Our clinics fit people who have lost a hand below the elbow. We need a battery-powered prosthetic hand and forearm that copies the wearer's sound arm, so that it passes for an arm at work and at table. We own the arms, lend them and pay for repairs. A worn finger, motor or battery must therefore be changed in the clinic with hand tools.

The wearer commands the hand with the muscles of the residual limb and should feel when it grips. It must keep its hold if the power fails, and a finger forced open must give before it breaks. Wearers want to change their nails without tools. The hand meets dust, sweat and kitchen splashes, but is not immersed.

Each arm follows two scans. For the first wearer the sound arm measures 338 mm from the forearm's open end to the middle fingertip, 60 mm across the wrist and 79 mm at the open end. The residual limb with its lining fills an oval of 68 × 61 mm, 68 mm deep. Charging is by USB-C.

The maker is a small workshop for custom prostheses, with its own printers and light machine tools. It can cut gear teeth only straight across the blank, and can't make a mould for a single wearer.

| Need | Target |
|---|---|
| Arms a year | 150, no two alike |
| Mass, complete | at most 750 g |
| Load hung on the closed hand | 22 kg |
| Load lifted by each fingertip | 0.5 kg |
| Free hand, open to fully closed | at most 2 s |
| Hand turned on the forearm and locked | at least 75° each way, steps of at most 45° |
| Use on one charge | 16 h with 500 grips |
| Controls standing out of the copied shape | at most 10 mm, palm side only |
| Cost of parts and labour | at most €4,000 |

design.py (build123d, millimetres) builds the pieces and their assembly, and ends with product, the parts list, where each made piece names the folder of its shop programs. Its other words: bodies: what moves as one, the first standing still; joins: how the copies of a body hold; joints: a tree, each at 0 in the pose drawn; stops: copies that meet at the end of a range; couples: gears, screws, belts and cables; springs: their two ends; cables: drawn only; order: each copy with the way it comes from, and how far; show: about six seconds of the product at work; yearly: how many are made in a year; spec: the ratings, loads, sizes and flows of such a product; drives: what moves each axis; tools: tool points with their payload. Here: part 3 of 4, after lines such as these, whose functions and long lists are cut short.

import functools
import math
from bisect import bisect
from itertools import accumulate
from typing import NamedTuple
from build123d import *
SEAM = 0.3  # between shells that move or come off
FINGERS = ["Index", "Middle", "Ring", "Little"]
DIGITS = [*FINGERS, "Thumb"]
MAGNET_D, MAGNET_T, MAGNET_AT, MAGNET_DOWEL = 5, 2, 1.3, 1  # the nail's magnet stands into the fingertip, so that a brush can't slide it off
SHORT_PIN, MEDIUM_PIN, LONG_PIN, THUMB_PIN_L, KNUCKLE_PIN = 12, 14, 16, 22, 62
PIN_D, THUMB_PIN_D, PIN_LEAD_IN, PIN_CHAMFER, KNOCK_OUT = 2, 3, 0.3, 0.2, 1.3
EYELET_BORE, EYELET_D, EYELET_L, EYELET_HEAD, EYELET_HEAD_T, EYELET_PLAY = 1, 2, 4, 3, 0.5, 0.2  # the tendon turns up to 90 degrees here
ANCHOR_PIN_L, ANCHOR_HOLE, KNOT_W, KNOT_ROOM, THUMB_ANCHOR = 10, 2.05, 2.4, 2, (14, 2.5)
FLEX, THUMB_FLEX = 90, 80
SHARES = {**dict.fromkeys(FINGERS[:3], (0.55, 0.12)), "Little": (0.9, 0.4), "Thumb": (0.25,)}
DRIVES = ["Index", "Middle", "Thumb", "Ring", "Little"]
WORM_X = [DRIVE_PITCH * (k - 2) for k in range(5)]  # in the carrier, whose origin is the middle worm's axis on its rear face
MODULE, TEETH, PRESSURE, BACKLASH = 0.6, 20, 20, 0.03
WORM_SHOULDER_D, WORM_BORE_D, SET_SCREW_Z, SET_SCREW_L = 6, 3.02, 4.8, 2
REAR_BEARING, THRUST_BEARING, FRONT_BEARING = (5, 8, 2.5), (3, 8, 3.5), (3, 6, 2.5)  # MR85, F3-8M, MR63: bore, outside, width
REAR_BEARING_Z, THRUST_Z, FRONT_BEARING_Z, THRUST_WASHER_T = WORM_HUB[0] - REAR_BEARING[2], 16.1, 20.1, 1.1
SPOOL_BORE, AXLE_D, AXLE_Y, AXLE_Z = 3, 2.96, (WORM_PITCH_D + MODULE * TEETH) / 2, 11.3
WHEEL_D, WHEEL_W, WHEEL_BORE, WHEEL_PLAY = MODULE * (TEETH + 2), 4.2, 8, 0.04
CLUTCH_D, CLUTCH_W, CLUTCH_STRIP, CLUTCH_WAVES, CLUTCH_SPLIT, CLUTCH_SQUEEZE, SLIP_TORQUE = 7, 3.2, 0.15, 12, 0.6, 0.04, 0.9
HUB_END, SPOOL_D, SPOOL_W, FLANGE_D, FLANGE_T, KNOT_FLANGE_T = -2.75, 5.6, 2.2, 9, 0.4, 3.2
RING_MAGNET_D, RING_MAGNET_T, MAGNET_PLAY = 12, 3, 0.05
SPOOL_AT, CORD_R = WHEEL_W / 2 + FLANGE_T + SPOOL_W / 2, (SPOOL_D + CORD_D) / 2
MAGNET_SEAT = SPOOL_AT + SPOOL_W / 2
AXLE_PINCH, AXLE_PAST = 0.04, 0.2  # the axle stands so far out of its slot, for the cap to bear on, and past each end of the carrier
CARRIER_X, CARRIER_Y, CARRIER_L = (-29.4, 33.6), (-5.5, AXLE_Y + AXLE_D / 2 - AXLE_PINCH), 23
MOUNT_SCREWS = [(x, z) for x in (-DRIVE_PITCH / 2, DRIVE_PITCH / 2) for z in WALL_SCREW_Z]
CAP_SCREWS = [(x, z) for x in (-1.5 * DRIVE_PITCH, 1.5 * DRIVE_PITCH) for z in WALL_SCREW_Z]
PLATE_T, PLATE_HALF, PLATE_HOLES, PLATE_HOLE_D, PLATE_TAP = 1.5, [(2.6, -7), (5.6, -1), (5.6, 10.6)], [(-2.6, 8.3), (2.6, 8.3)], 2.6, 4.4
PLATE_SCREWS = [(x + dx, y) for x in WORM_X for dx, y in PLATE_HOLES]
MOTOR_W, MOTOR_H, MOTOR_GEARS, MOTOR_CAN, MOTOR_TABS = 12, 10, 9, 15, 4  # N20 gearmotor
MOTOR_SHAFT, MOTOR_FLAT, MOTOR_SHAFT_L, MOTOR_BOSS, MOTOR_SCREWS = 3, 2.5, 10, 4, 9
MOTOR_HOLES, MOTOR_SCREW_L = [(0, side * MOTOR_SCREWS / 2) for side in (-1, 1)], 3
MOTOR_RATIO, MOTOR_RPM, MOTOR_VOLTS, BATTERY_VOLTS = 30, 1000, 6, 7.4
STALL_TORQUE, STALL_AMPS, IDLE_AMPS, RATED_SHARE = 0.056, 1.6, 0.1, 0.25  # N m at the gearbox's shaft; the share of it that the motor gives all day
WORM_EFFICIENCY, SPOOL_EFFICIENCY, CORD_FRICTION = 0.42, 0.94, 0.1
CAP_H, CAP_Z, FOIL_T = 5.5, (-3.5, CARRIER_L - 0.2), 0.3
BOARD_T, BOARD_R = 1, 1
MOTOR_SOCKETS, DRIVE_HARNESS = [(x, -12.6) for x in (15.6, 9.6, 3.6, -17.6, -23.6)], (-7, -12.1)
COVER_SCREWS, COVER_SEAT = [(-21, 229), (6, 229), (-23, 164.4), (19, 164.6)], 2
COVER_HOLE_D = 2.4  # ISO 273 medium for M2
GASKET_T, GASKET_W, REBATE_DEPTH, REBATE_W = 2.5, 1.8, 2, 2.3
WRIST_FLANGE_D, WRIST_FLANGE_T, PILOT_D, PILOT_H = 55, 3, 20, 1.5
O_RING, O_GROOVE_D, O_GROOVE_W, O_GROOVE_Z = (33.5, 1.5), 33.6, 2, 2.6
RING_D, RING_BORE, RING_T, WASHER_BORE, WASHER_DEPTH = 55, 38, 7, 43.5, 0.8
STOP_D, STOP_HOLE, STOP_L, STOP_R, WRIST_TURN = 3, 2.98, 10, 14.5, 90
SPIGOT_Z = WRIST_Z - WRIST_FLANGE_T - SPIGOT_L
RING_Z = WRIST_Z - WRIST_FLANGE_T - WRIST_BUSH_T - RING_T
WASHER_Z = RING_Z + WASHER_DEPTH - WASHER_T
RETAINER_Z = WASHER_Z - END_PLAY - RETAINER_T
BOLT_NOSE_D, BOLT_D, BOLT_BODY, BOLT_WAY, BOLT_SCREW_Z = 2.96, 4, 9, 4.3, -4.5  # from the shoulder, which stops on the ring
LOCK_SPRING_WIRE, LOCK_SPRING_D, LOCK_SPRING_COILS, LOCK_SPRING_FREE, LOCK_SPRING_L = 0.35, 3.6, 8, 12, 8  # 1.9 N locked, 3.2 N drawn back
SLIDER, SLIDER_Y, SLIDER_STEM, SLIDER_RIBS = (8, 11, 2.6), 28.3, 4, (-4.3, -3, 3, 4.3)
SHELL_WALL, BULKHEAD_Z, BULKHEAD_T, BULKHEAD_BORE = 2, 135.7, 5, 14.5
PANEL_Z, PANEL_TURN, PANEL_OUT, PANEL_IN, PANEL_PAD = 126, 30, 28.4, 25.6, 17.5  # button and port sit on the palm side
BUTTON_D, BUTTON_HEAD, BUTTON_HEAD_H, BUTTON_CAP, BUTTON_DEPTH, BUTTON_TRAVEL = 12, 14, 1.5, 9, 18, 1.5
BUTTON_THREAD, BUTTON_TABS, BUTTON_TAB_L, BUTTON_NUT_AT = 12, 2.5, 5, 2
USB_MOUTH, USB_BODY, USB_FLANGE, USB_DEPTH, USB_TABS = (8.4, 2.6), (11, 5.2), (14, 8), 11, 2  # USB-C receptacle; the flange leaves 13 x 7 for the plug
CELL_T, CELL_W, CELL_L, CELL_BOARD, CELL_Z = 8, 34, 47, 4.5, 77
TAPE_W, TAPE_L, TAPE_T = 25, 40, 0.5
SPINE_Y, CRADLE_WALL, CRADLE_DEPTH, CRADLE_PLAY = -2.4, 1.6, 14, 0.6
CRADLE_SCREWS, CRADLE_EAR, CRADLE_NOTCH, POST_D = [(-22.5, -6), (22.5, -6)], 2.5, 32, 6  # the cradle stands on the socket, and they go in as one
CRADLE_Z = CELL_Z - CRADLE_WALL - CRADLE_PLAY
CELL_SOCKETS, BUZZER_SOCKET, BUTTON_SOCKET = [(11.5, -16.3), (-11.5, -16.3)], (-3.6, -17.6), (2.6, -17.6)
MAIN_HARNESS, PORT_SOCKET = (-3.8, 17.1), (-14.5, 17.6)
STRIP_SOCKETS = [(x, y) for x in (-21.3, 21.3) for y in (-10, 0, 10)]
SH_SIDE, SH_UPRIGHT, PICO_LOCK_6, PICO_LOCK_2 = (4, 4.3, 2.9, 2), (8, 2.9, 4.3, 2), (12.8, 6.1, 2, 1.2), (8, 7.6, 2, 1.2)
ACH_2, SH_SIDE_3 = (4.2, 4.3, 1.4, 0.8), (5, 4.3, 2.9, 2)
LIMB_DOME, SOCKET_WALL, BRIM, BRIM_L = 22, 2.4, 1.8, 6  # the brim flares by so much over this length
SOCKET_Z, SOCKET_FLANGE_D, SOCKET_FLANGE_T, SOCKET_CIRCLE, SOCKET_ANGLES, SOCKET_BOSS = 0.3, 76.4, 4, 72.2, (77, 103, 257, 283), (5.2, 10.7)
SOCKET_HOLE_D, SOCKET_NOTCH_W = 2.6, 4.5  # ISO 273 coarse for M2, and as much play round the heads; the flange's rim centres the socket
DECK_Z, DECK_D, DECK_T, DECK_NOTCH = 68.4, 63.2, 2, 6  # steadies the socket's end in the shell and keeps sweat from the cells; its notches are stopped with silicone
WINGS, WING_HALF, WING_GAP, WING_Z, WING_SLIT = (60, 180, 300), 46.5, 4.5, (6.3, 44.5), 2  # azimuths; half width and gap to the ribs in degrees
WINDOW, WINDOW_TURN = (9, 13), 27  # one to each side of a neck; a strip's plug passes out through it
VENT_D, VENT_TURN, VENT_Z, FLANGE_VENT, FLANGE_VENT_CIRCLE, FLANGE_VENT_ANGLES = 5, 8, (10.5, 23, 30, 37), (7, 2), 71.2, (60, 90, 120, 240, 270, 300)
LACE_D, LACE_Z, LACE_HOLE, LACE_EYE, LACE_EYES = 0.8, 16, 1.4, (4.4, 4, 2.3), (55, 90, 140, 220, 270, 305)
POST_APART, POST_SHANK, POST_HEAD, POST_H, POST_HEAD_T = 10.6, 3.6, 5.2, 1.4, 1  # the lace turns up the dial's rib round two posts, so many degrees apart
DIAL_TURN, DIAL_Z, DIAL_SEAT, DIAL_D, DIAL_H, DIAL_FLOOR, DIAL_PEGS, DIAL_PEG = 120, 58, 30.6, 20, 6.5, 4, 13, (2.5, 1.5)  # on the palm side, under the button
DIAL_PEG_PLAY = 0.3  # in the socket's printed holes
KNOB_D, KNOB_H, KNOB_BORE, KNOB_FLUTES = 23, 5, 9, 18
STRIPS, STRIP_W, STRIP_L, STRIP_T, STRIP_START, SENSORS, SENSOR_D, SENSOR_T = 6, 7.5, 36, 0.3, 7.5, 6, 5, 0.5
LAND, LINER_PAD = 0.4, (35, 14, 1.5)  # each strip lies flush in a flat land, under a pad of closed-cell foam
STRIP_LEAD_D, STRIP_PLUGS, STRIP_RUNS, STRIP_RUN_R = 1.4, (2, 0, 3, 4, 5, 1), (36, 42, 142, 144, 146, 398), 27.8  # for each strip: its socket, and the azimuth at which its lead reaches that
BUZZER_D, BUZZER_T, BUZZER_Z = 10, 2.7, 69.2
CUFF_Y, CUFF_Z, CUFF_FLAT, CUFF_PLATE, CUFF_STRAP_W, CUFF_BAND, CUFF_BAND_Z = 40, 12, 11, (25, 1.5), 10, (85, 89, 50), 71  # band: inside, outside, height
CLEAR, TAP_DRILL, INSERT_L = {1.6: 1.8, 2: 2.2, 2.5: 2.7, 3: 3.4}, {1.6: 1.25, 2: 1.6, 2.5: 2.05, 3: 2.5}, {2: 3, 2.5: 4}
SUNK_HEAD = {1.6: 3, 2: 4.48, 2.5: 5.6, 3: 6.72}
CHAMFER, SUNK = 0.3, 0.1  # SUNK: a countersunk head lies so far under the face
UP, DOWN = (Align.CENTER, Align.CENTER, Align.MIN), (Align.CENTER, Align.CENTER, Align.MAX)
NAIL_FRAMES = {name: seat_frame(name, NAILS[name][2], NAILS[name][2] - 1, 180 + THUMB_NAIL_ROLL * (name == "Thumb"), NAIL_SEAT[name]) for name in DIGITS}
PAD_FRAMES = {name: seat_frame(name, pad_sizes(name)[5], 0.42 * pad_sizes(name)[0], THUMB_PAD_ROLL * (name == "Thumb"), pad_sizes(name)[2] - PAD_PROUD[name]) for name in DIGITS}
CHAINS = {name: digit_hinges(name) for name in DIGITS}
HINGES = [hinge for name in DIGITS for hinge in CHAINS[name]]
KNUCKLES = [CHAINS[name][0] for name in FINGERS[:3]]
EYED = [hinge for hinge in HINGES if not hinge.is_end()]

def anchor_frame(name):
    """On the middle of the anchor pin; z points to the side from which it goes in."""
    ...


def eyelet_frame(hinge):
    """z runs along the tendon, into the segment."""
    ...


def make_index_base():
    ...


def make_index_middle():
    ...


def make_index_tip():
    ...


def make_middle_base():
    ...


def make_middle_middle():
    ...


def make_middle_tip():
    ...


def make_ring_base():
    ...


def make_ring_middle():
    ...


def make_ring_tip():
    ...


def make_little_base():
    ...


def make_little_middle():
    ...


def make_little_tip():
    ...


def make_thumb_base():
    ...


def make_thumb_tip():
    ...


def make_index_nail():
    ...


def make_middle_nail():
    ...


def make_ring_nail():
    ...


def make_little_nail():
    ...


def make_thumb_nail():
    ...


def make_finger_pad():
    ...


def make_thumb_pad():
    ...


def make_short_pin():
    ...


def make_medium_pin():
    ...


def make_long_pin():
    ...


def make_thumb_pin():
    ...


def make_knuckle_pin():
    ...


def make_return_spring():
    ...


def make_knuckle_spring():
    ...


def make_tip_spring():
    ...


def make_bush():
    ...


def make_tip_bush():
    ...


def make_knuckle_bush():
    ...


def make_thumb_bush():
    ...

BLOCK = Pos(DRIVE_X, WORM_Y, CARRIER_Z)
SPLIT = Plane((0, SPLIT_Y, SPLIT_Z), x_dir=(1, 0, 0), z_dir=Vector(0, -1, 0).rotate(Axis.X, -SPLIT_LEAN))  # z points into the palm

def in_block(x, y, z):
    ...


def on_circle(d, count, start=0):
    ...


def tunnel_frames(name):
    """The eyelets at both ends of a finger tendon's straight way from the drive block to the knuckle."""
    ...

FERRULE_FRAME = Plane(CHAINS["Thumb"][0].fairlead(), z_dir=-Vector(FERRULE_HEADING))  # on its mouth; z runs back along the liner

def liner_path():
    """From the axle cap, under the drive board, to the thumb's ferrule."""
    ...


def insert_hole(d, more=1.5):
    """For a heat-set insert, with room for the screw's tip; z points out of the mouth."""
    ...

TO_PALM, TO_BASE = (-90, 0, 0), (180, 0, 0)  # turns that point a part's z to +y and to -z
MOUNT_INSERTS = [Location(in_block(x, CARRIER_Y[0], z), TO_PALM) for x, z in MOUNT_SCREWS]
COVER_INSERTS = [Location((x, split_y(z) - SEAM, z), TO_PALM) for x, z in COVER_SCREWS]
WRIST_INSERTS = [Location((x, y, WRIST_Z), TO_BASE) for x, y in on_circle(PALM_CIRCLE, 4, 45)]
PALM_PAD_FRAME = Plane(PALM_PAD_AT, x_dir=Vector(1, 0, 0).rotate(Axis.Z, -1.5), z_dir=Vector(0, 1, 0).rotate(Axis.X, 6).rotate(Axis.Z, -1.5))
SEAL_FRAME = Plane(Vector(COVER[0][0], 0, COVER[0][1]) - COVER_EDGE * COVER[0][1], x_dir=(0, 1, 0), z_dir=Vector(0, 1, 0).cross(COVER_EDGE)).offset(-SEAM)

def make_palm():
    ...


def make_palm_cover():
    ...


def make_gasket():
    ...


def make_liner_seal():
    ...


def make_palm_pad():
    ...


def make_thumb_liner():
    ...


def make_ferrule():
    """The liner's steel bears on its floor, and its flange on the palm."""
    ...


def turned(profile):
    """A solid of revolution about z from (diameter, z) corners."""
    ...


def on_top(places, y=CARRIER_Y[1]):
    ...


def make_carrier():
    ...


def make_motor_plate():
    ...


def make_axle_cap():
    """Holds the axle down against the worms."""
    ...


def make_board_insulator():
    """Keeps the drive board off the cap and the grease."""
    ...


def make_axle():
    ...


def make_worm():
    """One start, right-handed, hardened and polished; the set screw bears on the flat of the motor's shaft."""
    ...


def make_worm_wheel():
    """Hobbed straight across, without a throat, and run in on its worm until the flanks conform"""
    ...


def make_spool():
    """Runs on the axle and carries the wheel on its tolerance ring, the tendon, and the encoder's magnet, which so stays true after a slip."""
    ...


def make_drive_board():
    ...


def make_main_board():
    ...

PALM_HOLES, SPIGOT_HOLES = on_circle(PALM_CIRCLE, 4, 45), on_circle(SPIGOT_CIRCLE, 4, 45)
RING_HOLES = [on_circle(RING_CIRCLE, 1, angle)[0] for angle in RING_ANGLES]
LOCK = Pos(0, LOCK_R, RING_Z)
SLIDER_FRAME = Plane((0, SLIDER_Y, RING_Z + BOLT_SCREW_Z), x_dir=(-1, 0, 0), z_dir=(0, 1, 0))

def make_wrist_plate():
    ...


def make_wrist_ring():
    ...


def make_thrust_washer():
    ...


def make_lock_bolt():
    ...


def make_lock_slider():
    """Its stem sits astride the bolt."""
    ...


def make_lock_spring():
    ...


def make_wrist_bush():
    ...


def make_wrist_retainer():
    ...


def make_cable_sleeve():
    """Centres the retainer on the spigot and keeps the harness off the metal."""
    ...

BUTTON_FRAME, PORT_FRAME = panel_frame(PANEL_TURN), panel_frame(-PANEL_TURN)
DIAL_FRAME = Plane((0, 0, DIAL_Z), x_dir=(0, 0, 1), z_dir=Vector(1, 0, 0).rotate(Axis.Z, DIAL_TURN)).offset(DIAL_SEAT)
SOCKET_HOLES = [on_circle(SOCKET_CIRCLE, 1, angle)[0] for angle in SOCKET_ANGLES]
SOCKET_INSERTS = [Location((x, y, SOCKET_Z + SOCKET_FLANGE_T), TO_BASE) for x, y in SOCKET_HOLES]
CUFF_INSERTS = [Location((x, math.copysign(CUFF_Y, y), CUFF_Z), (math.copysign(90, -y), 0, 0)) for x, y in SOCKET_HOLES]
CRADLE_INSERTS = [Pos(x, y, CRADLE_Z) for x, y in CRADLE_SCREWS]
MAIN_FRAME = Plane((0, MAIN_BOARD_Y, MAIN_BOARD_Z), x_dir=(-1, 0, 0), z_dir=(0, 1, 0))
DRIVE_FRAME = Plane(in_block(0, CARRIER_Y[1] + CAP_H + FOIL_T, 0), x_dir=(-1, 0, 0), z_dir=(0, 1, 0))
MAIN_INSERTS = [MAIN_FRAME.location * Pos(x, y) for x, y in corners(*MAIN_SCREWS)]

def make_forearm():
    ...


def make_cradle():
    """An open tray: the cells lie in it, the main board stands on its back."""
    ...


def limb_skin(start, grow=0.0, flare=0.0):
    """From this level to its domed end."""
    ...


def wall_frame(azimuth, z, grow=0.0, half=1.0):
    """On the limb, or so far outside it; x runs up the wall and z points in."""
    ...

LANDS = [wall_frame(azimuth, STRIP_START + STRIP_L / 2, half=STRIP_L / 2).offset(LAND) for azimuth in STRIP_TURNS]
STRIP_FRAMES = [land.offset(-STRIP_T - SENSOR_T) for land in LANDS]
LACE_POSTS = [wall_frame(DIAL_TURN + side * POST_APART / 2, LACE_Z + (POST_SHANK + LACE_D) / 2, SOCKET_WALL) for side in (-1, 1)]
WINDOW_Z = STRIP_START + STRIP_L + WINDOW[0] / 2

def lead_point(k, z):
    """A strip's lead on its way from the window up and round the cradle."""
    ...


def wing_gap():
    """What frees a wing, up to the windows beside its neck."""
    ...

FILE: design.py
def make_socket():
    pad_l, pad_w, _ = LINER_PAD
    eyes = [wall_frame(azimuth, LACE_Z, SOCKET_WALL).location for azimuth in LACE_EYES]
    with BuildPart() as socket:
        add(limb_skin(SOCKET_Z + SOCKET_FLANGE_T / 2, SOCKET_WALL))
        with Locations((0, 0, SOCKET_Z)):
            Cylinder(SOCKET_FLANGE_D / 2, SOCKET_FLANGE_T, align=UP)
        with BuildSketch(Plane.XY.offset(DECK_Z)):
            Circle(DECK_D / 2)
            for x, y, _ in (lead_point(k, DECK_Z + DECK_T / 2) for k in range(STRIPS)):
                with Locations(Location((x, y), math.degrees(math.atan2(y, x))) * Pos(DECK_NOTCH / 2, 0)):
                    RectangleRounded(DECK_NOTCH + 2 * STRIP_LEAD_D, DECK_NOTCH, 1, mode=Mode.SUBTRACT)
        extrude(amount=DECK_T)
        with Locations(*CRADLE_INSERTS):
            Cylinder(POST_D / 2, CRADLE_Z - DECK_Z - DECK_T / 2, align=DOWN)
        with Locations(DIAL_FRAME.location):
            Cylinder(DIAL_D / 2 + 0.6, DIAL_SEAT - 6, align=DOWN)
        with Locations(*[eye * Pos(0, 0, 1) for eye in eyes]):
            Box(*LACE_EYE[:2], LACE_EYE[2] + 1, align=DOWN)
        post = turned([(0, 1), (POST_SHANK, 1), (POST_SHANK, -POST_H), (POST_HEAD, -POST_H), (POST_HEAD, -POST_H - POST_HEAD_T), (0, -POST_H - POST_HEAD_T)])
        add([frame.location * post for frame in LACE_POSTS])
        add(limb_skin(0, flare=BRIM), mode=Mode.SUBTRACT)
        with BuildSketch(*LANDS):
            RectangleRounded(pad_l + 0.6, pad_w + 0.6, 2.3)
        extrude(amount=-2 * LAND)
        with BuildSketch(*LANDS):
            RectangleRounded(pad_l + 0.6, pad_w + 0.6, 2.3)
        extrude(amount=SOCKET_WALL, mode=Mode.SUBTRACT)
        with Locations(*[frame.location * Pos(1, 0, 0) for frame in STRIP_FRAMES]):
            Box(STRIP_L + 2.4, STRIP_W + 0.4, SOCKET_WALL, align=UP, mode=Mode.SUBTRACT)
        add([Rot(0, 0, azimuth) * wing_gap() for azimuth in WINGS], mode=Mode.SUBTRACT)
        with BuildSketch(*[wall_frame(azimuth + side * WINDOW_TURN, WINDOW_Z, SOCKET_WALL / 2) for azimuth in WINGS for side in (-1, 1)]):
            RectangleRounded(*WINDOW, 3)
        extrude(amount=2 * SOCKET_WALL, both=True, mode=Mode.SUBTRACT)
        with Locations(*[wall_frame(azimuth + side * VENT_TURN, z).location for azimuth in WINGS for side in (-1, 1) for z in VENT_Z]):
            Cylinder(VENT_D / 2, 3 * SOCKET_WALL, mode=Mode.SUBTRACT)
        with Locations(*[eye * Location((0, 0, -LACE_HOLE / 2 - 0.1), TO_PALM) for eye in eyes]):
            Cylinder(LACE_HOLE / 2, 2 * LACE_EYE[1], mode=Mode.SUBTRACT)
        with Locations((0, 0, BUZZER_Z)):
            Cylinder(BUZZER_D / 2 + 0.2, BUZZER_T, align=UP, mode=Mode.SUBTRACT)
        with Locations(*[DIAL_FRAME.location * Pos(0, side * DIAL_PEGS / 2) for side in (-1, 1)]):
            Cylinder((DIAL_PEG[0] + DIAL_PEG_PLAY) / 2, 2 * DIAL_PEG[1] + 1, mode=Mode.SUBTRACT)
        with BuildSketch(Plane.XY.offset(SOCKET_Z)):
            with Locations(*SOCKET_HOLES):
                Circle(SOCKET_HOLE_D / 2)
            with Locations(*[Location(on_circle(FLANGE_VENT_CIRCLE, 1, angle)[0], angle + 90) for angle in FLANGE_VENT_ANGLES]):
                SlotOverall(*FLANGE_VENT)
        extrude(amount=SOCKET_FLANGE_T, mode=Mode.SUBTRACT)
        with BuildSketch(Plane.XY.offset(SOCKET_Z)):  # notches for the screws' heads
            with Locations(*[Location(on_circle(SOCKET_CIRCLE + 4, 1, angle)[0], angle) for angle in SOCKET_ANGLES]):
                SlotCenterToCenter(4, SOCKET_NOTCH_W)
        extrude(amount=SOCKET_FLANGE_T / 2, mode=Mode.SUBTRACT)
        add([*(place * insert_hole(2) for place in CRADLE_INSERTS), DIAL_FRAME.location * insert_hole(2.5, 0.6)], mode=Mode.SUBTRACT)
    return socket.part


def make_socket_liner():
    with BuildPart() as pad:
        with BuildSketch():
            RectangleRounded(*LINER_PAD[:2], 2)
        extrude(amount=LINER_PAD[2])
    return pad.part


# ================================================================== bought parts
def tube(bore, outside, start, end, edge=0.0):
    corners = [(outside - 2 * edge, start), (outside, start + edge), (outside, end - edge), (outside - 2 * edge, end)] if edge else [(outside, start), (outside, end)]
    return turned([(bore, start), *corners, (bore, end)])


def screw(d, length, head, key, key_depth):
    """head: corners from the shank to the top face."""
    tip = 0.12 * d
    with BuildPart() as body:
        add(turned([(0, -length), (d - 2 * tip, -length), (d, tip - length), *head, (0, head[-1][1])]))
        with BuildSketch(Plane.XY.offset(head[-1][1])):
            RegularPolygon(key / 2, 6, major_radius=False)
        extrude(amount=-key_depth, mode=Mode.SUBTRACT)
    return body.part


def socket_screw(d, length):
    head, key = {2: (3.8, 1.5), 2.5: (4.5, 2)}[d]
    return screw(d, length, [(d, 0), (head, 0), (head, 0.9 * d), (head - 0.16 * d, d)], key, 0.55 * d)


def sunk_screw(d, length):
    return screw(d, length, [(d, (d - SUNK_HEAD[d]) / 2), (SUNK_HEAD[d], 0)], {1.6: 0.9, 2.5: 1.5, 3: 2}[d], 0.44 * d)


def make_mount_screw():
    return socket_screw(2, 20)


def make_cap_screw():
    return socket_screw(2, 12)


def make_small_screw():
    return socket_screw(2, 5)


def make_board_screw():
    return socket_screw(2, 4)


def make_ring_screw():
    return socket_screw(2.5, 12)


def make_dial_screw():
    return socket_screw(2.5, 8)


def make_flange_screw():
    return sunk_screw(2.5, 6)


def make_retainer_screw():
    return sunk_screw(3, 10)


def make_motor_screw():
    return sunk_screw(1.6, MOTOR_SCREW_L)


def make_set_screw():
    return screw(1.6, SET_SCREW_L, [(1.6, 0)], 0.7, 0.8)


def make_small_insert():
    return tube(2, 3, -INSERT_L[2], 0)


def make_large_insert():
    return tube(2.5, 3.5, -INSERT_L[2.5], 0)


def make_stop_pin():
    return tube(0, STOP_D, 0, STOP_L, CHAMFER)


def make_nail_magnet():
    return tube(0, MAGNET_D, 0, MAGNET_T, 0.2)


def make_anchor_pin():
    return tube(0, PIN_D, 0, ANCHOR_PIN_L, PIN_CHAMFER)


def make_eyelet():
    """Its mouth is flared."""
    flare = EYELET_HEAD_T
    with BuildPart() as eyelet:
        add(turned([(EYELET_BORE, 0), (EYELET_HEAD, 0), (EYELET_HEAD, EYELET_HEAD_T), (EYELET_D, EYELET_HEAD_T), (EYELET_D, EYELET_L), (EYELET_BORE, EYELET_L)]))
        fillet(eyelet.edges().group_by(Axis.Z)[0].filter_by(GeomType.CIRCLE).sort_by(SortBy.RADIUS)[0], 1.5 * flare)
    return eyelet.part


def inner_ring(bore, outside, width):
    race = bore + (outside - bore) / 3
    return turned([(bore + 0.3, 0), (race, 0), (race, width), (bore + 0.3, width), (bore, width - 0.15), (bore, 0.15)])


def outer_ring(bore, outside, width):
    """With balls and shields."""
    race, inside = outside - (outside - bore) / 3, bore + (outside - bore) / 3 + 0.06
    return turned([(inside, 0.15), (race, 0.15), (race, 0), (outside - 0.3, 0), (outside, 0.15), (outside, width - 0.15), (outside - 0.3, width), (race, width),
                   (race, width - 0.15), (inside, width - 0.15)])


def make_rear_bearing_inner():
    return inner_ring(*REAR_BEARING)


def make_rear_bearing_outer():
    return outer_ring(*REAR_BEARING)

def make_front_bearing_inner():
    return inner_ring(*FRONT_BEARING)


def make_front_bearing_outer():
    return outer_ring(*FRONT_BEARING)


def make_thrust_bearing_inner():
    """The shaft's washer, with balls and cage."""
    bore, outside, width = THRUST_BEARING
    return turned([(bore, 0), (outside - 0.2, 0), (outside - 0.2, THRUST_WASHER_T), (outside - 0.8, THRUST_WASHER_T), (outside - 0.8, width - THRUST_WASHER_T),
                   (bore + 0.8, width - THRUST_WASHER_T), (bore + 0.8, THRUST_WASHER_T), (bore, THRUST_WASHER_T)])


def make_thrust_bearing_outer():
    """The housing's washer."""
    bore, outside, width = THRUST_BEARING
    return tube(bore + 0.2, outside, width - THRUST_WASHER_T, width, 0.15)


def make_tolerance_ring():
    """As squeezed; its waves are drawn solid"""
    with BuildPart() as ring:
        with BuildSketch():
            with PolarLocations(CLUTCH_D / 2, CLUTCH_WAVES):
                Circle((WHEEL_BORE + CLUTCH_SQUEEZE - CLUTCH_D) / 2)
            Circle(CLUTCH_D / 2 + CLUTCH_STRIP)
            Circle((CLUTCH_D - CLUTCH_SQUEEZE) / 2, mode=Mode.SUBTRACT)
            Rectangle(WHEEL_BORE, CLUTCH_SPLIT, rotation=180 / CLUTCH_WAVES, align=(Align.MIN, Align.CENTER), mode=Mode.SUBTRACT)
        extrude(amount=CLUTCH_W / 2, both=True)
    return ring.part


def make_encoder_magnet():
    return turned([(FLANGE_D + 0.3, 0), (RING_MAGNET_D, 0), (RING_MAGNET_D, RING_MAGNET_T), (FLANGE_D + 0.3, RING_MAGNET_T), (FLANGE_D, RING_MAGNET_T - 0.15), (FLANGE_D, 0.15)])


def make_motor():
    end = -MOTOR_GEARS - MOTOR_CAN
    with BuildPart() as motor:
        Box(MOTOR_W, MOTOR_H, 1.5, align=DOWN)
        with Locations((0, 0, 1 - MOTOR_GEARS)):
            Box(MOTOR_W, MOTOR_H, 1, align=DOWN)
        with Locations(*[(side * (MOTOR_W / 2 - 1.1), side * (1.1 - MOTOR_H / 2), -0.5) for side in (-1, 1)]):
            Cylinder(1, MOTOR_GEARS - 1, align=DOWN)  # posts between the plates
        with Locations((-1.8, -1.8, 0.8 - MOTOR_GEARS)):
            Cylinder(2.9, 3.2, align=UP)  # a middle gear
        Cylinder(MOTOR_BOSS / 2, 0.8, align=UP)
        Cylinder(MOTOR_SHAFT / 2 + 0.03, 4, mode=Mode.SUBTRACT)
        with Locations((-MOTOR_SCREWS / 2, 0, 0), (MOTOR_SCREWS / 2, 0, 0)):
            Cylinder(0.8, 4, mode=Mode.SUBTRACT)
        with BuildSketch(Plane.XY.offset(-MOTOR_GEARS)):
            Circle(MOTOR_W / 2)
            Rectangle(MOTOR_W + 1, MOTOR_H, mode=Mode.INTERSECT)
        extrude(amount=-MOTOR_CAN)
        with Locations((0, 0, end)):
            Cylinder(2.5, 1, align=DOWN)  # rear bearing
        with Locations((-MOTOR_TABS, 0, end), (MOTOR_TABS, 0, end)):
            Box(0.4, 1.8, 3, align=DOWN)  # terminals
    return motor.part


def make_motor_shaft():
    with BuildPart() as shaft:
        with Locations((0, 0, -4.5)):
            Cylinder(MOTOR_SHAFT / 2, MOTOR_SHAFT_L + 4.5, align=UP)
        with Locations((0, MOTOR_FLAT - MOTOR_SHAFT / 2, 1)):
            Box(MOTOR_SHAFT, MOTOR_SHAFT, MOTOR_SHAFT_L, align=(Align.CENTER, Align.MIN, Align.MIN), mode=Mode.SUBTRACT)
        with BuildSketch(Plane.XY.offset(-4.5)):
            Circle(3.3)
            with PolarLocations(3.5, 22):
                Rectangle(0.9, 0.5)  # teeth of the last gear
        extrude(amount=2.8)
    return shaft.part


def make_o_ring():
    with BuildPart() as ring:
        Torus(sum(O_RING) / 2, O_RING[1] / 2)
    return ring.part


def make_dial_body():
    """With the spool and its ratchet inside; two pegs keep it from turning."""
    top = DIAL_H + KNOB_H - 0.5
    with BuildPart() as body:
        add(turned([(CLEAR[2.5], 0), (DIAL_D, 0), (DIAL_D, DIAL_H), (KNOB_BORE - 0.1, DIAL_H), (KNOB_BORE - 0.1, top), (5, top), (5, DIAL_FLOOR), (CLEAR[2.5], DIAL_FLOOR)]))
        with GridLocations(0, DIAL_PEGS, 1, 2):
            Cylinder(DIAL_PEG[0] / 2, DIAL_PEG[1], align=DOWN)
    return body.part


def make_dial_knob():
    with BuildPart() as knob:
        add(tube(KNOB_BORE, KNOB_D, DIAL_H + 0.1, DIAL_H + KNOB_H, 0.8))
        with PolarLocations(KNOB_D / 2 + 0.5, KNOB_FLUTES):
            Cylinder(1.1, DIAL_H + KNOB_H, align=UP, mode=Mode.SUBTRACT)
    return knob.part


def make_elbow_cuff():
    """Turned up over the forearm; when worn, its straps run from the plates' lower edges to the upper arm. Band and straps are adjustable."""
    (inside, outside, high), (width, thick) = CUFF_BAND, CUFF_PLATE
    start, end = CUFF_Z - CUFF_FLAT / 2, CUFF_BAND_Z + high
    with BuildPart() as cuff:
        add(tube(inside, outside, CUFF_BAND_Z, end))
        with Locations(*[(0, side * (CUFF_Y + thick / 2), start) for side in (-1, 1)]):
            Box(width, thick, CUFF_FLAT, align=UP)
        with Locations(*[(0, side * (CUFF_Y + 1.5 * thick), start) for side in (-1, 1)]):  # between the screws' heads
            Box(CUFF_STRAP_W, thick, end - start, align=UP)
        with Locations(*CUFF_INSERTS):
            Cylinder(COVER_HOLE_D / 2, 4 * thick, mode=Mode.SUBTRACT)
    return cuff.part


def make_button_body():
    with BuildPart() as body:
        add(turned([(0, -BUTTON_DEPTH), (BUTTON_D - 2, -BUTTON_DEPTH), (BUTTON_D - 2, -BUTTON_THREAD), (BUTTON_D, -BUTTON_THREAD), (BUTTON_D, 0), (BUTTON_HEAD, 0),
                    (BUTTON_HEAD, BUTTON_HEAD_H - 0.8), (BUTTON_HEAD - 1.6, BUTTON_HEAD_H), (0, BUTTON_HEAD_H)]))
        with Locations((-BUTTON_TABS, 0, -BUTTON_DEPTH), (BUTTON_TABS, 0, -BUTTON_DEPTH)):
            Box(0.5, 2.2, BUTTON_TAB_L, align=DOWN)
        with Locations((0, 0, BUTTON_HEAD_H - 2.6 - BUTTON_TRAVEL)):
            Cylinder(BUTTON_CAP / 2 + 0.1, 9, align=UP, mode=Mode.SUBTRACT)
    return body.part


def make_button_cap():
    return tube(0, BUTTON_CAP, BUTTON_HEAD_H - 2.5, BUTTON_HEAD_H + 0.3, 0.25)


def make_button_nut():
    with BuildPart() as nut:
        with BuildSketch(Plane.XY.offset(-BUTTON_NUT_AT)):
            RegularPolygon(BUTTON_HEAD / 2, 6, major_radius=False)
            Circle(BUTTON_D / 2 + 0.04, mode=Mode.SUBTRACT)
        extrude(amount=-3)
    return nut.part


def make_charging_port():
    """USB Type-C receptacle; two barbs catch behind the wall."""
    (width, height), wall = USB_BODY, PANEL_OUT - PANEL_IN
    with BuildPart() as port:
        with BuildSketch():
            RectangleRounded(*USB_FLANGE[::-1], 2)
        extrude(amount=1)
        Box(height, width, USB_DEPTH, align=DOWN)
        with BuildSketch(Plane.YZ):
            for side in (-1, 1):
                Polygon(*[(side * y, z) for y, z in ((width / 2, -wall), (width / 2 + 0.6, -wall), (width / 2, -wall - 3))][::-side], align=None)
        extrude(amount=height / 4, both=True)
        with BuildSketch(Plane.XY.offset(1)):
            SlotOverall(*USB_MOUTH, rotation=90)
            Rectangle(0.7, 6.7, mode=Mode.SUBTRACT)
        extrude(amount=-6.2, mode=Mode.SUBTRACT)
        with Locations((0, -USB_TABS, -USB_DEPTH), (0, USB_TABS, -USB_DEPTH)):
            Box(1.5, 0.4, 2, align=DOWN)
    return port.part


def make_cell():
    with BuildPart() as cell:
        with Locations((0, 0, CELL_BOARD)):
            Box(CELL_W, CELL_T, CELL_L, align=UP)
        fillet(cell.edges().filter_by(Axis.Z), 0.3 * CELL_T)
        fillet(cell.faces().sort_by(Axis.Z)[-1].edges(), 0.12 * CELL_T)
    return cell.part


def make_cell_protection():
    with BuildPart() as board:
        Box(CELL_W - 1.5, 3.6, CELL_BOARD, align=UP)
        fillet(board.faces().sort_by(Axis.Z)[0].edges(), 0.5)
    return board.part


def make_tape():
    with BuildPart() as tape:
        Box(TAPE_W, TAPE_T, TAPE_L)
    return tape.part


def make_sensor_strip():
    with BuildPart() as strip:
        with BuildSketch():
            RectangleRounded(STRIP_L, STRIP_W, 1)
        extrude(amount=STRIP_T)
        with GridLocations((STRIP_L - STRIP_W - 2) / (SENSORS - 1), 0, SENSORS, 1):
            Cylinder(SENSOR_D / 2, STRIP_T + SENSOR_T, align=UP)
    return strip.part


def make_buzzer():
    return tube(0, BUZZER_D, 0, BUZZER_T, 0.2)


def side_socket(width, depth, height, plug):
    """With its keyed plug in place; the lead leaves toward -y."""
    with BuildPart() as socket:
        Box(width, depth, height, align=UP)
        with Locations((0, -depth / 2, height / 2)):
            Box(width - 0.8, plug, height - 0.5, align=(Align.CENTER, Align.MAX, Align.CENTER))
        with Locations((0, -depth / 2, height)):  # key
            Box(width / 4, depth, 0.6, mode=Mode.SUBTRACT)
    return socket.part


def make_lead_socket():
    return side_socket(*SH_SIDE)


def make_button_socket():
    return side_socket(*SH_SIDE_3)


def make_motor_socket():
    return side_socket(*ACH_2)


def make_harness_socket():
    return side_socket(*PICO_LOCK_6)


def make_cell_socket():
    return side_socket(*PICO_LOCK_2)


def make_strip_socket():
    width, depth, height, plug = SH_UPRIGHT
    with BuildPart() as socket:
        Box(width, depth, height, align=UP)
        Box(width - 1, depth - 0.5, height + plug, align=UP)
    return socket.part


# ================================================================== where the pieces sit
LINKS = {f"{hinge.digit} {hinge.link}": hinge for hinge in HINGES}
WORMS = [BLOCK * Pos(x, 0, 0) for x in WORM_X]
WHEELS = [Plane(in_block(x, AXLE_Y, AXLE_Z), x_dir=(0, -1 if name == "Thumb" else 1, 0), z_dir=(1, 0, 0)).location for x, name in zip(WORM_X, DRIVES)]
EYELETS = [eyelet_frame(hinge) for hinge in EYED] + [frame for name in FINGERS for frame in tunnel_frames(name)]
MOTORS = [worm * Location((0, 0, -PLATE_T), (0, 0, 90)) for worm in WORMS]
CELLS = [Pos(0, SPINE_Y - (CELL_T + TAPE_T) * (k + 1) + CELL_T / 2, CELL_Z) for k in range(2)]
DRIVE_SOCKETS = [DRIVE_FRAME.location * Pos(x, y, BOARD_T) for x, y in MOTOR_SOCKETS]
BUZZER_PLUG, BUTTON_PLUG = (MAIN_FRAME.location * Pos(x, y, BOARD_T) for x, y in (BUZZER_SOCKET, BUTTON_SOCKET))
PORT_PLUG = MAIN_FRAME.location * Location((*PORT_SOCKET, BOARD_T), (0, 0, 180))
HARNESS_SOCKETS = [DRIVE_FRAME.location * Pos(*DRIVE_HARNESS, BOARD_T), MAIN_FRAME.location * Location((*MAIN_HARNESS, BOARD_T), (0, 0, 180))]
BATTERY_SOCKETS = [MAIN_FRAME.location * Pos(x, y, BOARD_T) for x, y in CELL_SOCKETS]
SENSOR_SOCKETS = [MAIN_FRAME.location * Location((x, y, BOARD_T), (0, 0, math.copysign(90, -x))) for x, y in STRIP_SOCKETS]


def with_spring(name):
    return [hinge for hinge in HINGES if hinge.spring_name() == name]


def with_bush(name):
    return [hinge for hinge in HINGES if hinge.bush_name() == name]


def pin_places(length):
    return [hinge.frame.location * Rot(90 - 90 * hinge.entry(), 0, 0) * Pos(0, 0, -length / 2) for hinge in HINGES if hinge.pin == length and hinge not in KNUCKLES]


if __name__ == "__main__":
    forearm, socket, socket_liner, cradle, main_board = make_forearm(), make_socket(), make_socket_liner(), make_cradle(), make_main_board()
    wrist_ring, wrist_bush, wrist_plate, wrist_retainer = make_wrist_ring(), make_wrist_bush(), make_wrist_plate(), make_wrist_retainer()
    palm, palm_cover, gasket, liner_seal, palm_pad = make_palm(), make_palm_cover(), make_gasket(), make_liner_seal(), make_palm_pad()
    index_base, index_middle, index_tip, index_nail = make_index_base(), make_index_middle(), make_index_tip(), make_index_nail()
    middle_base, middle_middle, middle_tip, middle_nail = make_middle_base(), make_middle_middle(), make_middle_tip(), make_middle_nail()
    ring_base, ring_middle, ring_tip, ring_nail = make_ring_base(), make_ring_middle(), make_ring_tip(), make_ring_nail()
    little_base, little_middle, little_tip, little_nail = make_little_base(), make_little_middle(), make_little_tip(), make_little_nail()
    thumb_base, thumb_tip, thumb_nail = make_thumb_base(), make_thumb_tip(), make_thumb_nail()
    finger_pad, thumb_pad, nail_magnet, anchor_pin = make_finger_pad(), make_thumb_pad(), make_nail_magnet(), make_anchor_pin()
    return_spring, knuckle_spring, tip_spring = make_return_spring(), make_knuckle_spring(), make_tip_spring()
    bush, knuckle_bush, tip_bush, thumb_bush = make_bush(), make_knuckle_bush(), make_tip_bush(), make_thumb_bush()
    thumb_liner, ferrule, spool, tolerance_ring = make_thumb_liner(), make_ferrule(), make_spool(), make_tolerance_ring()
    short_pin, medium_pin, long_pin, thumb_pin, knuckle_pin = make_short_pin(), make_medium_pin(), make_long_pin(), make_thumb_pin(), make_knuckle_pin()
    carrier, motor_plate, axle, axle_cap, drive_board = make_carrier(), make_motor_plate(), make_axle(), make_axle_cap(), make_drive_board()
    motor, motor_shaft, worm, worm_wheel, encoder_magnet = make_motor(), make_motor_shaft(), make_worm(), make_worm_wheel(), make_encoder_magnet()
    rear_bearing_inner, front_bearing_inner, thrust_bearing_inner = make_rear_bearing_inner(), make_front_bearing_inner(), make_thrust_bearing_inner()
    rear_bearing_outer, front_bearing_outer, thrust_bearing_outer = make_rear_bearing_outer(), make_front_bearing_outer(), make_thrust_bearing_outer()
    eyelet, cable_sleeve, board_insulator, motor_socket = make_eyelet(), make_cable_sleeve(), make_board_insulator(), make_motor_socket()
    o_ring, thrust_washer, stop_pin, small_insert, large_insert = make_o_ring(), make_thrust_washer(), make_stop_pin(), make_small_insert(), make_large_insert()
    lock_bolt, lock_slider, lock_spring = make_lock_bolt(), make_lock_slider(), make_lock_spring()
    dial_body, dial_knob, dial_screw, elbow_cuff = make_dial_body(), make_dial_knob(), make_dial_screw(), make_elbow_cuff()
    button_body, button_cap, button_nut, charging_port = make_button_body(), make_button_cap(), make_button_nut(), make_charging_port()
    cell, cell_protection, tape, sensor_strip, buzzer = make_cell(), make_cell_protection(), make_tape(), make_sensor_strip(), make_buzzer()
    lead_socket, harness_socket, cell_socket, strip_socket = make_lead_socket(), make_harness_socket(), make_cell_socket(), make_strip_socket()
    button_socket = make_button_socket()
    mount_screw, cap_screw, small_screw, board_screw, ring_screw = make_mount_screw(), make_cap_screw(), make_small_screw(), make_board_screw(), make_ring_screw()
    flange_screw, retainer_screw, motor_screw, set_screw = make_flange_screw(), make_retainer_screw(), make_motor_screw(), make_set_screw()
    assembly = Compound(children=[
        Location() * forearm,  # Forearm-1
        Location() * socket,  # Socket-1
        *[land.location * socket_liner for land in LANDS],  # Socket liner
        *[frame.location * sensor_strip for frame in STRIP_FRAMES],  # Sensor strip
        Pos(0, 0, BUZZER_Z) * buzzer,  # Vibration motor-1
        DIAL_FRAME.location * dial_body,  # Dial body-1
        DIAL_FRAME.location * dial_knob,  # Dial knob-1
        DIAL_FRAME.location * Pos(0, 0, DIAL_FLOOR) * dial_screw,  # Dial screw-1
        Location() * elbow_cuff,  # Elbow cuff-1
        Location() * cradle,  # Cradle-1
        *[place * cell for place in CELLS],  # Cell
        *[place * cell_protection for place in CELLS],  # Cell protection
        *[place * Pos(0, (CELL_T + TAPE_T) / 2, CELL_BOARD + CELL_L / 2) * tape for place in CELLS],  # Foam tape
        MAIN_FRAME.location * main_board,  # Main board-1
        BUTTON_FRAME.location * button_body,  # Button body-1
        BUTTON_FRAME.location * button_cap,  # Button-1
        BUTTON_FRAME.location * Pos(0, 0, PANEL_IN - PANEL_OUT + BUTTON_NUT_AT) * button_nut,  # Button nut-1
        PORT_FRAME.location * charging_port,  # Charging port-1
        Pos(0, 0, RING_Z) * wrist_ring,  # Wrist ring-1
        Pos(0, 0, RING_Z + RING_T) * wrist_bush,  # Wrist bush-1
        Pos(0, 0, WASHER_Z) * thrust_washer,  # Thrust washer-1
        LOCK * lock_bolt,  # Lock bolt-1
        LOCK * Pos(0, 0, -BOLT_BODY - LOCK_SPRING_L) * lock_spring,  # Lock spring-1
        SLIDER_FRAME.location * lock_slider,  # Lock slider-1
        Pos(0, 0, RETAINER_Z) * wrist_retainer,  # Wrist retainer-1
        Pos(0, 0, RETAINER_Z) * cable_sleeve,  # Cable sleeve-1
        Pos(0, -STOP_R, SPIGOT_Z - STOP_L) * stop_pin,  # Stop pin-1
        Pos(0, 0, SPIGOT_Z) * wrist_plate,  # Wrist plate-1
        Pos(0, 0, SPIGOT_Z + O_GROOVE_Z) * o_ring,  # O-ring-1
        Location() * palm,  # Palm-1
        Location() * palm_cover,  # Palm cover-1
        SPLIT.offset(REBATE_DEPTH - GASKET_T).location * gasket,  # Gasket-1
        SEAL_FRAME.location * liner_seal,  # Liner seal-1
        PALM_PAD_FRAME.location * palm_pad,  # Palm pad-1
        BLOCK * carrier,  # Carrier-1
        *[place * Pos(0, 0, -PLATE_T) * motor_plate for place in WORMS],  # Motor plate
        *[place * motor for place in MOTORS],  # Motor
        *[place * Pos(0, 0, -PLATE_T) * motor_shaft for place in WORMS],  # Motor shaft
        *[place * worm for place in WORMS],  # Worm
        *[place * Location((0, MOTOR_FLAT - MOTOR_SHAFT / 2 + SET_SCREW_L, SET_SCREW_Z), TO_PALM) * set_screw for place in WORMS],  # Set screw
        *[place * Pos(0, 0, REAR_BEARING_Z) * rear_bearing_inner for place in WORMS],  # Rear bearing inner
        *[place * Pos(0, 0, REAR_BEARING_Z) * rear_bearing_outer for place in WORMS],  # Rear bearing outer
        *[place * Pos(0, 0, THRUST_Z) * thrust_bearing_inner for place in WORMS],  # Thrust bearing inner
        *[place * Pos(0, 0, THRUST_Z) * thrust_bearing_outer for place in WORMS],  # Thrust bearing outer
        *[place * Pos(0, 0, FRONT_BEARING_Z) * front_bearing_inner for place in WORMS],  # Front bearing inner
        *[place * Pos(0, 0, FRONT_BEARING_Z) * front_bearing_outer for place in WORMS],  # Front bearing outer
        BLOCK * Location((CARRIER_X[0] - AXLE_PAST, AXLE_Y, AXLE_Z), (0, 90, 0)) * axle,  # Axle-1
        *[place * worm_wheel for place in WHEELS],  # Worm wheel
        *[place * Pos(0, 0, MAGNET_SEAT) * encoder_magnet for place in WHEELS],  # Encoder magnet
        *[place * spool for place in WHEELS],  # Spool
        *[place * tolerance_ring for place in WHEELS],  # Tolerance ring
        BLOCK * axle_cap,  # Axle cap-1
        DRIVE_FRAME.offset(-FOIL_T).location * board_insulator,  # Board insulator-1
        DRIVE_FRAME.location * drive_board,  # Drive board-1
        *[place * motor_socket for place in [*DRIVE_SOCKETS, BUZZER_PLUG]],  # Motor socket
        PORT_PLUG * lead_socket,  # Lead socket-1
        BUTTON_PLUG * button_socket,  # Button socket-1
        *[place * harness_socket for place in HARNESS_SOCKETS],  # Harness socket
        *[place * cell_socket for place in BATTERY_SOCKETS],  # Cell socket
        *[place * strip_socket for place in SENSOR_SOCKETS],  # Strip socket
        FERRULE_FRAME.location * ferrule,  # Ferrule-1
        Location() * thumb_liner,  # Thumb liner-1
        LINKS["Index base"].frame.location * index_base,  # Index base-1
        LINKS["Index middle"].frame.location * index_middle,  # Index middle-1
        LINKS["Index tip"].frame.location * index_tip,  # Index tip-1
        LINKS["Middle base"].frame.location * middle_base,  # Middle base-1
        LINKS["Middle middle"].frame.location * middle_middle,  # Middle middle-1
        LINKS["Middle tip"].frame.location * middle_tip,  # Middle tip-1
        LINKS["Ring base"].frame.location * ring_base,  # Ring base-1
        LINKS["Ring middle"].frame.location * ring_middle,  # Ring middle-1
        LINKS["Ring tip"].frame.location * ring_tip,  # Ring tip-1
        LINKS["Little base"].frame.location * little_base,  # Little base-1
        LINKS["Little middle"].frame.location * little_middle,  # Little middle-1
        LINKS["Little tip"].frame.location * little_tip,  # Little tip-1
        LINKS["Thumb base"].frame.location * thumb_base,  # Thumb base-1
        LINKS["Thumb tip"].frame.location * thumb_tip,  # Thumb tip-1
        NAIL_FRAMES["Index"].location * index_nail,  # Index nail-1
        NAIL_FRAMES["Middle"].location * middle_nail,  # Middle nail-1
        NAIL_FRAMES["Ring"].location * ring_nail,  # Ring nail-1
        NAIL_FRAMES["Little"].location * little_nail,  # Little nail-1
        NAIL_FRAMES["Thumb"].location * thumb_nail,  # Thumb nail-1
        *[NAIL_FRAMES[name].location * Pos(MAGNET_AT, 0, z) * nail_magnet for name in DIGITS for z in (-MAGNET_DOWEL - MAGNET_T, -MAGNET_DOWEL)],  # Nail magnet
        *[PAD_FRAMES[name].location * finger_pad for name in FINGERS],  # Finger pad
        PAD_FRAMES["Thumb"].location * thumb_pad,  # Thumb pad-1
        *[hinge.frame.location * return_spring for hinge in with_spring("Return spring")],  # Return spring
        *[hinge.frame.location * knuckle_spring for hinge in with_spring("Knuckle spring")],  # Knuckle spring
        *[hinge.frame.location * tip_spring for hinge in with_spring("Tip spring")],  # Tip spring
        *[hinge.frame.location * bush for hinge in with_bush("Bush")],  # Bush
        *[hinge.frame.location * knuckle_bush for hinge in with_bush("Knuckle bush")],  # Knuckle bush
        *[hinge.frame.location * tip_bush for hinge in with_bush("Tip bush")],  # Tip bush
        *[hinge.frame.location * thumb_bush for hinge in with_bush("Thumb bush")],  # Thumb bush
        *[frame.location * eyelet for frame in EYELETS],  # Eyelet
        *[anchor_frame(name).offset(-ANCHOR_PIN_L / 2).location * anchor_pin for name in DIGITS],  # Anchor pin
        KNUCKLES[0].frame.location * Pos(0, 0, LONG_PIN / 2 - KNUCKLE_PIN) * knuckle_pin,  # Knuckle pin-1
        *[place * short_pin for place in pin_places(SHORT_PIN)],  # Short pin
        *[place * medium_pin for place in pin_places(MEDIUM_PIN)],  # Medium pin
        *[place * long_pin for place in pin_places(LONG_PIN)],  # Long pin
        *[place * thumb_pin for place in pin_places(THUMB_PIN_L)],  # Thumb pin
        *[place * small_insert for place in MOUNT_INSERTS + COVER_INSERTS + CRADLE_INSERTS + MAIN_INSERTS + SOCKET_INSERTS + CUFF_INSERTS],  # Small insert
        *[place * large_insert for place in [*WRIST_INSERTS, DIAL_FRAME.location]],  # Large insert
        *[BLOCK * place * mount_screw for place in on_top(MOUNT_SCREWS)],  # Mount screw
        *[BLOCK * place * cap_screw for place in on_top(CAP_SCREWS, CARRIER_Y[1] + CAP_H + FOIL_T + BOARD_T)],  # Cap screw
        *[BLOCK * Location((x, y, -PLATE_T), TO_BASE) * small_screw for x, y in PLATE_SCREWS],  # Plate screw
        *[place * Pos(0, 0, SEAM + COVER_SEAT) * small_screw for place in COVER_INSERTS],  # Cover screw
        *[place * Pos(0, 0, CRADLE_EAR) * small_screw for place in CRADLE_INSERTS],  # Cradle screw
        *[place * Pos(0, 0, BOARD_T) * board_screw for place in MAIN_INSERTS],  # Board screw
        *[place * Pos(x, y, -SUNK) * motor_screw for place in WORMS for x, y in MOTOR_HOLES],  # Motor screw
        *[Location((x, y, BULKHEAD_Z), TO_BASE) * ring_screw for x, y in RING_HOLES],  # Ring screw
        *[place * Pos(0, 0, WRIST_FLANGE_T - SUNK) * flange_screw for place in WRIST_INSERTS],  # Flange screw
        *[place * Pos(0, 0, SOCKET_FLANGE_T / 2) * small_screw for place in SOCKET_INSERTS],  # Socket screw
        *[place * Pos(0, 0, CUFF_PLATE[1]) * small_screw for place in CUFF_INSERTS],  # Cuff screw
        SLIDER_FRAME.location * Pos(0, 0, SLIDER[2] - 2) * small_screw,  # Slider screw-1
        *[Location((x, y, RETAINER_Z + SUNK), TO_BASE) * retainer_screw for x, y in SPIGOT_HOLES],  # Retainer screw
    ])


# ================================================================== product
def xyz(point):
    return [round(v, 3) for v in Vector(point)]


def on(place, x=0.0, y=0.0, z=0.0):
    return (place * Pos(x, y, z)).position


def copies(name, first, last=None):
    return [f"{name}-{k}" for k in range(*((1, first + 1) if last is None else (first, last + 1)))]


def tapped(d, pitch, start, end):
    return {"male": False, "d": d, "pitch": pitch, "from": list(start), "to": list(end)}


PIN_NAMES = {SHORT_PIN: "Short pin", MEDIUM_PIN: "Medium pin", LONG_PIN: "Long pin", THUMB_PIN_L: "Thumb pin", KNUCKLE_PIN: "Knuckle pin"}


def link_of(hinge):
    return f"{hinge.digit} {hinge.link}"


def body_of(hinge):
    return link_of(hinge).lower()


def inner_of(hinge):
    """The piece and the body that hold a hinge's pin."""
    k = CHAINS[hinge.digit].index(hinge)
    return (f"{link_of(CHAINS[hinge.digit][k - 1])}-1", body_of(CHAINS[hinge.digit][k - 1])) if k else ("Palm-1", "hand")


def pin_of(hinge):
    alike = [h for h in HINGES if h.pin == hinge.pin and h not in KNUCKLES]
    return "Knuckle pin-1" if hinge in KNUCKLES else f"{PIN_NAMES[hinge.pin]}-{alike.index(hinge) + 1}"


def bush_of(hinge):
    return f"{hinge.bush_name()}-{with_bush(hinge.bush_name()).index(hinge) + 1}"


def spring_of(hinge):
    return f"{hinge.spring_name()}-{with_spring(hinge.spring_name()).index(hinge) + 1}"


def eyelets_of(hinge):
    return [f"Eyelet-{EYED.index(hinge) + 1}"] if hinge in EYED else []


def anchor_of(name):
    return f"Anchor pin-{DIGITS.index(name) + 1}"


def pad_of(name):
    return "Thumb pad-1" if name == "Thumb" else f"Finger pad-{FINGERS.index(name) + 1}"


def magnets_of(name):
    """In the fingertip and in the nail."""
    return copies("Nail magnet", 2 * DIGITS.index(name) + 1, 2 * DIGITS.index(name) + 2)


def flex_of(hinge):
    return THUMB_FLEX if link_of(hinge) == "Thumb tip" else FLEX


def share(hinge):
    return (1, *SHARES[hinge.digit])[CHAINS[hinge.digit].index(hinge)]


def wheel_ratio(name):
    """Degrees of the spool for each degree of the digit's first hinge."""
    return round(math.degrees(sum(hinge.cord(FLEX * share(hinge)) for hinge in CHAINS[name]) / CORD_R) / FLEX, 2)


def spool_point(name):
    """Where the tendon leaves its spool."""
    return on(WHEELS[DRIVES.index(name)], -CORD_R, 0, SPOOL_AT)

def wrap(name):
    """Radians through which the tendon turns between its spool and the first segment."""
    first = CHAINS[name][0]
    if name == "Thumb":
        ways = [arc % t for arc in liner_path() for t in (0.5, 1)]
    else:
        ways = [tunnel_frames(name)[0].origin - spool_point(name), tunnel_frames(name)[0].z_dir]
    ways += [first.eye() - first.fairlead(), eyelet_frame(first).z_dir]
    return math.radians(sum(a.get_angle(b) for a, b in zip(ways, ways[1:])))


def tendon_pull(name, torque):
    """Newtons at the digit's first hinge for this torque of the gear motor."""
    return torque * TEETH * WORM_EFFICIENCY * SPOOL_EFFICIENCY / (CORD_R / 1000) * math.exp(-CORD_FRICTION * wrap(name))


SKIN, NAIL, NYLON, PAD = "#70442c paint", "#a06a48 plastic", "light grey plastic", "#5e3a28 rubber"
MOTOR = f"micro metal gear motor N20, high power, {MOTOR_VOLTS} V, {MOTOR_RATIO}:1, {MOTOR_RPM} rpm, stall {STALL_TORQUE} N m at {STALL_AMPS} A"
BUTTON = "panel push button 12 mm, latching, flush, splash-proof (IP65), 2 A"
DIAL = f"lace dial (ratchet reel) for prosthetic sockets, {KNOB_D} across, turned to tighten and pulled to release, with its {LACE_D} mm lace"
CELL = "lithium polymer pouch cell 803450, 3.7 V, 1500 mAh, high rate (5 C), with 7.5 A protection board and leads"


def made(name, material, finish, **more):
    return {name: {"folder": name.lower().replace(" ", "_"), "material": material, "finish": finish, **more}}


def bought(name, what, material, finish, grams, **more):
    return {name: {"bought": what, "material": material, "finish": finish, "grams": grams, **more}}


def bearing(name, code, sizes, grams):
    what = f"{code}, {sizes[0]} x {sizes[1]} x {sizes[2]}"
    return {**bought(f"{name} inner", what, "bearing steel", "steel", round(grams * 0.35, 2)), **bought(f"{name} outer", what, "bearing steel", "steel", round(grams * 0.65, 2))}


pieces = {}
